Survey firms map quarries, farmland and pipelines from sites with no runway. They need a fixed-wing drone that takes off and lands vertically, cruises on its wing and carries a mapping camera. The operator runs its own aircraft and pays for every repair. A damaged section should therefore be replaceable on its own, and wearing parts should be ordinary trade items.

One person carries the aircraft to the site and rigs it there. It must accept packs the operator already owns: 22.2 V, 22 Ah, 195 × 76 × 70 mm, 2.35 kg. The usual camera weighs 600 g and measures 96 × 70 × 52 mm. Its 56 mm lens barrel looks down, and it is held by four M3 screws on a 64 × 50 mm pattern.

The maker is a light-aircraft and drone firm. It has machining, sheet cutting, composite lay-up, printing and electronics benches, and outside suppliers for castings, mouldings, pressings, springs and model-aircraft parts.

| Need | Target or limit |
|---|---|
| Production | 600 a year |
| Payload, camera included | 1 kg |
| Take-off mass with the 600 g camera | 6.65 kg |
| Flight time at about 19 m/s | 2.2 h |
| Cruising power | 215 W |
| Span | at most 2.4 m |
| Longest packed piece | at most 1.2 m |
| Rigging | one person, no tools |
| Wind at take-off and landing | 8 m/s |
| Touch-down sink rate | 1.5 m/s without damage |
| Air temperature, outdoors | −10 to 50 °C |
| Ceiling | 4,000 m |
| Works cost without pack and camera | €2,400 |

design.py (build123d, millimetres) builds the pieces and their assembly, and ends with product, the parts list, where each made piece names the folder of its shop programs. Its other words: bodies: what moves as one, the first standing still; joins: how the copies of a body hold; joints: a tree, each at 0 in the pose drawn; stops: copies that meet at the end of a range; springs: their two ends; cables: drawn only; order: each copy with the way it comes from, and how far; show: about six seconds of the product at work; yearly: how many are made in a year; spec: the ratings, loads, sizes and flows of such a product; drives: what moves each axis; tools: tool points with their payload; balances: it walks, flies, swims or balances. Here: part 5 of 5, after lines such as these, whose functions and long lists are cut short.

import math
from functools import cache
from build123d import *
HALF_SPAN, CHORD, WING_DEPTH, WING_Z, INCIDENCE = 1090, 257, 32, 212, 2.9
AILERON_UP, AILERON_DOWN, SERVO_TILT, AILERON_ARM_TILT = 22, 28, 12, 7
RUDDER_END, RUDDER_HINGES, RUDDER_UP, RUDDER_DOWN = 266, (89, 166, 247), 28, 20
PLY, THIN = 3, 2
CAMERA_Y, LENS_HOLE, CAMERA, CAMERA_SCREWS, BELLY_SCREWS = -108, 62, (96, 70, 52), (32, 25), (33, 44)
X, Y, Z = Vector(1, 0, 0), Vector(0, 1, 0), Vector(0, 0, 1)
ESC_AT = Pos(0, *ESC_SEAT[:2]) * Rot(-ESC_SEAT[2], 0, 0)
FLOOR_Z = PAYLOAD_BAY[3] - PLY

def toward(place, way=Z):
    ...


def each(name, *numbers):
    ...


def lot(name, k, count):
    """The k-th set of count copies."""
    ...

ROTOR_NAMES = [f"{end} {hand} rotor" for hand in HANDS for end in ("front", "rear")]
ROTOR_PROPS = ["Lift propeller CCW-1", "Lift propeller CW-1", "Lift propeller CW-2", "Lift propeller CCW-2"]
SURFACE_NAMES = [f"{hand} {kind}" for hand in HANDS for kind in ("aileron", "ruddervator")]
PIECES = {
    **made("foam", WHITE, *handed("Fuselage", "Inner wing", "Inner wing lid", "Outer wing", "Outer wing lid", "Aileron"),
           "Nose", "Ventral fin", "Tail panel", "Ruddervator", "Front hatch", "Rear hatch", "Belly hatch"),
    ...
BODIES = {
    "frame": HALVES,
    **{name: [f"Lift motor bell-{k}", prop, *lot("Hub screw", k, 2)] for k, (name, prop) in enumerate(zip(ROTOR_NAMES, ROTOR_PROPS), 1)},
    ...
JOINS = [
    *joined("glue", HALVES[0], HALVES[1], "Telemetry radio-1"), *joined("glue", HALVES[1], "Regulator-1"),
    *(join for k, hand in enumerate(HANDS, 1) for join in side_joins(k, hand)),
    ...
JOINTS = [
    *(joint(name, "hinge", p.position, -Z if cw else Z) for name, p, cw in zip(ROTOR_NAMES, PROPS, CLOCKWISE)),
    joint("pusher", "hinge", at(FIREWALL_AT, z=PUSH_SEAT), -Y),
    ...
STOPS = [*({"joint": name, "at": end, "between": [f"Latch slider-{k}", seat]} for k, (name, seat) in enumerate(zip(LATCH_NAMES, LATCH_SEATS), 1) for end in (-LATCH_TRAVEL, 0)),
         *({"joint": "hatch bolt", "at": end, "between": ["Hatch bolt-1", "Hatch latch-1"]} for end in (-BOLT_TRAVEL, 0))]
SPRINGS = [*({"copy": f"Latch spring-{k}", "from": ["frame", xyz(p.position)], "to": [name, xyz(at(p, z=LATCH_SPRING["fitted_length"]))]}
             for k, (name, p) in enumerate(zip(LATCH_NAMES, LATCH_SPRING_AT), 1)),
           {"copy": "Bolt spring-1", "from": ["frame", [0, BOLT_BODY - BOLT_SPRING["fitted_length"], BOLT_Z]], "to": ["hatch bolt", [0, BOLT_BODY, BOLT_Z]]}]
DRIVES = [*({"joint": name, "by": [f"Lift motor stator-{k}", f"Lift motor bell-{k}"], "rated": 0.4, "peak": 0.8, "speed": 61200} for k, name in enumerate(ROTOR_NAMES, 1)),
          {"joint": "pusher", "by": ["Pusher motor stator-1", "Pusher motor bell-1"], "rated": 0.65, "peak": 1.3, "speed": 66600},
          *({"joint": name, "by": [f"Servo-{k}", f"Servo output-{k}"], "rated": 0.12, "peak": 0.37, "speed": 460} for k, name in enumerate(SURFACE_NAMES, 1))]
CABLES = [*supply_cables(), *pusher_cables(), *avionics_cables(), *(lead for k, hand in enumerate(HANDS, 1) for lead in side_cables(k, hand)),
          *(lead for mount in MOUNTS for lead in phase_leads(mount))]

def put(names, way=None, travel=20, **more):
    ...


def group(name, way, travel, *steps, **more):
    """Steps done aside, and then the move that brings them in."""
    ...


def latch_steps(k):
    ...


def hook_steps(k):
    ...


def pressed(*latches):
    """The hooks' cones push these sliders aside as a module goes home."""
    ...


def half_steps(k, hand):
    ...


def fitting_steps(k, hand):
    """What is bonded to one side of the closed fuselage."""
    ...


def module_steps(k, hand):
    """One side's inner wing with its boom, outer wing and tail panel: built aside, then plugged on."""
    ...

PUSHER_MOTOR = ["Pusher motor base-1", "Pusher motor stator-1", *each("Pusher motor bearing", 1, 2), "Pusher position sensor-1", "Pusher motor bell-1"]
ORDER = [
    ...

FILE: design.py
    *group("bulkhead", -X, 170, put("Bulkhead-1"), put("Battery socket-1", Y), put(each("Socket screw", 1, 2), Y), put(each("Socket nut", 1, 2), -Y)),
    *group("payload floor", -X, 130, put("Payload floor-1"), put(lot("Hatch nut", 1, 4), Z)),
    put("Telemetry radio-1", -X, 130),
    *group("front rim", -X, 150, put("Front hatch rim-1"), put("Airspeed sensor-1", -Z)),
    *group("rear rim", -X, 130, put("Rear hatch rim-1"), put("Hatch magnet-1", Z), put(each("Hatch nut", 5, 6), -Z)),
    # The distribution board's leads and their sockets are soldered on the bench, and laid in the open half
    *group("avionics floor", -X, 130, put("Avionics floor-1"), put(lot("Board standoff", 1, 4), Z), put(lot("Standoff nut", 1, 4), -Z), put("Landing radar-1", -Z),
           put("Distribution board-1", Z), put(lot("Lower standoff", 1, 4), Z)),
    *group("rear antenna", -X, 40, put("Antenna plate-2"), put("Survey antenna-2", Z), put("Antenna nut-2", -Z)),
    *group("fin", -X, 40, put("Ventral fin-1"), put("Rod antenna-1", Z, 200), put("Tail skid-1", -Z)),
    *group("left half", -X, 120, half_steps(2, "left"), put("Regulator-1", X, 70)),
    put(["Main cross tube-1", "Rear cross tube-1"], X, 260),
    *fitting_steps(1, "right"), *fitting_steps(2, "left"), put("Leg bow-1", -Z, 30), put(each("Leg screw", 1, 2), -Z),
    put("Battery tray-1", path=[[0, 0, 2], [0, 180, 0]]), put(lot("Tray screw", 1, 6), path=[[0, 0, 12], [0, 180, 0]]),
    put(each("Grip strip", 1, 2), path=[[0, 0, 2], [0, 180, 0]]),
    *group("fuselage ring", Y, 30, put("Fuselage ring-1"), latch_steps(4), latch_steps(8), put(each("Nose socket", 1, 2), -Y), put(lot("Connector screw", 3, 4), Y)),
    *group("pitot", Z, 20, put("Pitot mast-1"), put("Pitot tube-1", Y)),
    *group("pusher controller", toward(ESC_AT, -Z), 30, put("Controller cover-1"), put("Pusher controller-1", toward(ESC_AT))),
    put(each("Hatch screw", 7, 8), toward(ESC_AT, -Z)),
    put("Pusher mount-1", -Y, 50), put(PUSHER_MOTOR, -Y), put(lot("Pusher screw", 1, 4), -Y, 60),
    *group("autopilot", Z, 90, put("Shelf-1"), put("Autopilot-1", Z)), put(lot("Upper standoff", 1, 4), Z, 90),
    *group("survey receiver", Z, 60, put("Shelf-2"), put("Survey receiver-1", Z)), put(lot("Shelf screw", 1, 4), Z, 60),
    put("Satellite receiver-1", Z),
    put("Mapping camera-1", Z, 150), put(lot("Camera screw", 1, 4), -Z),
    *group("belly hatch", -Z, 20, put("Belly hatch plate-1"), put("Belly hatch-1", -Z)), put(lot("Hatch screw", 1, 4), -Z),
    # In the field the nose stays on, and the pack goes in tilted through the front hatch; here it slides in through the ring
    put("Battery-1", path=[[0, 0, 2], [0, 120, 0]]), put(each("Battery strap", 1, 2), in_place="tied"), put("Battery plug-1", Z, 90),
    *group("nose", Y, 80, put("Nose-1"), put("Nose plate-1", -Y, 130),
           group("nose ring", -Y, 30, put("Nose ring-1"), hook_steps(4), hook_steps(8), put(each("Nose plug", 1, 2), Y), put(lot("Connector screw", 4, 4), -Y)), aside=pressed(4, 8)),
    # In use the tongue goes under the rear hatch first, and the bolt snaps under the keeper; here both follow the front hatch
    *group("front hatch", Z, 35, put("Front hatch-1"), put("Hatch tongue-1", -Z), put("Antenna plate-1", -Z, 30), put("Survey antenna-1", Z), put("Antenna nut-1", -Z, 30),
           group("hatch latch", -Z, 30, put("Hatch latch-1"), group("bolt", -Z, 20, put("Hatch bolt-1"), put("Bolt spring-1", -Y)), put("Hatch latch plate-1", -Z))),
    put("Hatch keeper-1", Z),
    *group("rear hatch", Z, 35, put("Rear hatch plate-1"), put("Hatch magnet-2", -Z), put("Rear hatch-1", Z)), put(each("Hatch screw", 5, 6), Z, 35),
    *module_steps(1, "right"), *module_steps(2, "left"),
    put(ROTOR_PROPS, Z), put(lot("Hub screw", 1, 8), Z), put("Pusher propeller-1", -Y, 30), put("Spinner-1", -Y),
]

product = {
    "name": "Fixed-wing VTOL survey drone, 2180 mm span",
    "yearly": 600,
    "pieces": PIECES, "bodies": BODIES, "joins": JOINS, "joints": JOINTS, "stops": STOPS, "springs": SPRINGS, "drives": DRIVES, "cables": CABLES, "order": ORDER,
    "tools": [{"on": "Payload floor-1", "at": [0, CAMERA_Y - LENS_HOLE / 2 - 2, FLOOR_Z + PLY], "payload_kg": 1}],
    "balances": True,
    "show": [{"move": dict.fromkeys(ROTOR_NAMES, 1440), "seconds": 1.5, "steady": True},
             {"move": {**dict.fromkeys(ROTOR_NAMES, 2520), "pusher": 1080, **dict.fromkeys(SURFACE_NAMES[1::2], -RUDDER_UP)}, "seconds": 1.5, "steady": True},
             {"move": {"pusher": 2160, **dict(zip(SURFACE_NAMES, (-AILERON_UP, RUDDER_DOWN, AILERON_DOWN, -RUDDER_UP)))}, "seconds": 1.2, "steady": True},
             {"move": {"pusher": 3240, **dict(zip(SURFACE_NAMES, (AILERON_DOWN, -RUDDER_UP, -AILERON_UP, RUDDER_DOWN)))}, "seconds": 1.2, "steady": True},
             {"move": {"pusher": 3960, **dict.fromkeys(SURFACE_NAMES, 0)}, "seconds": 0.8, "steady": True}],
    "spec": {"size": [2 * HALF_SPAN, None, None], "grams": 6650, "volts": 22.2, "watts": 215, "run_hours": 2.2, "celsius": [-10, 50], "use": "outdoor"},
}
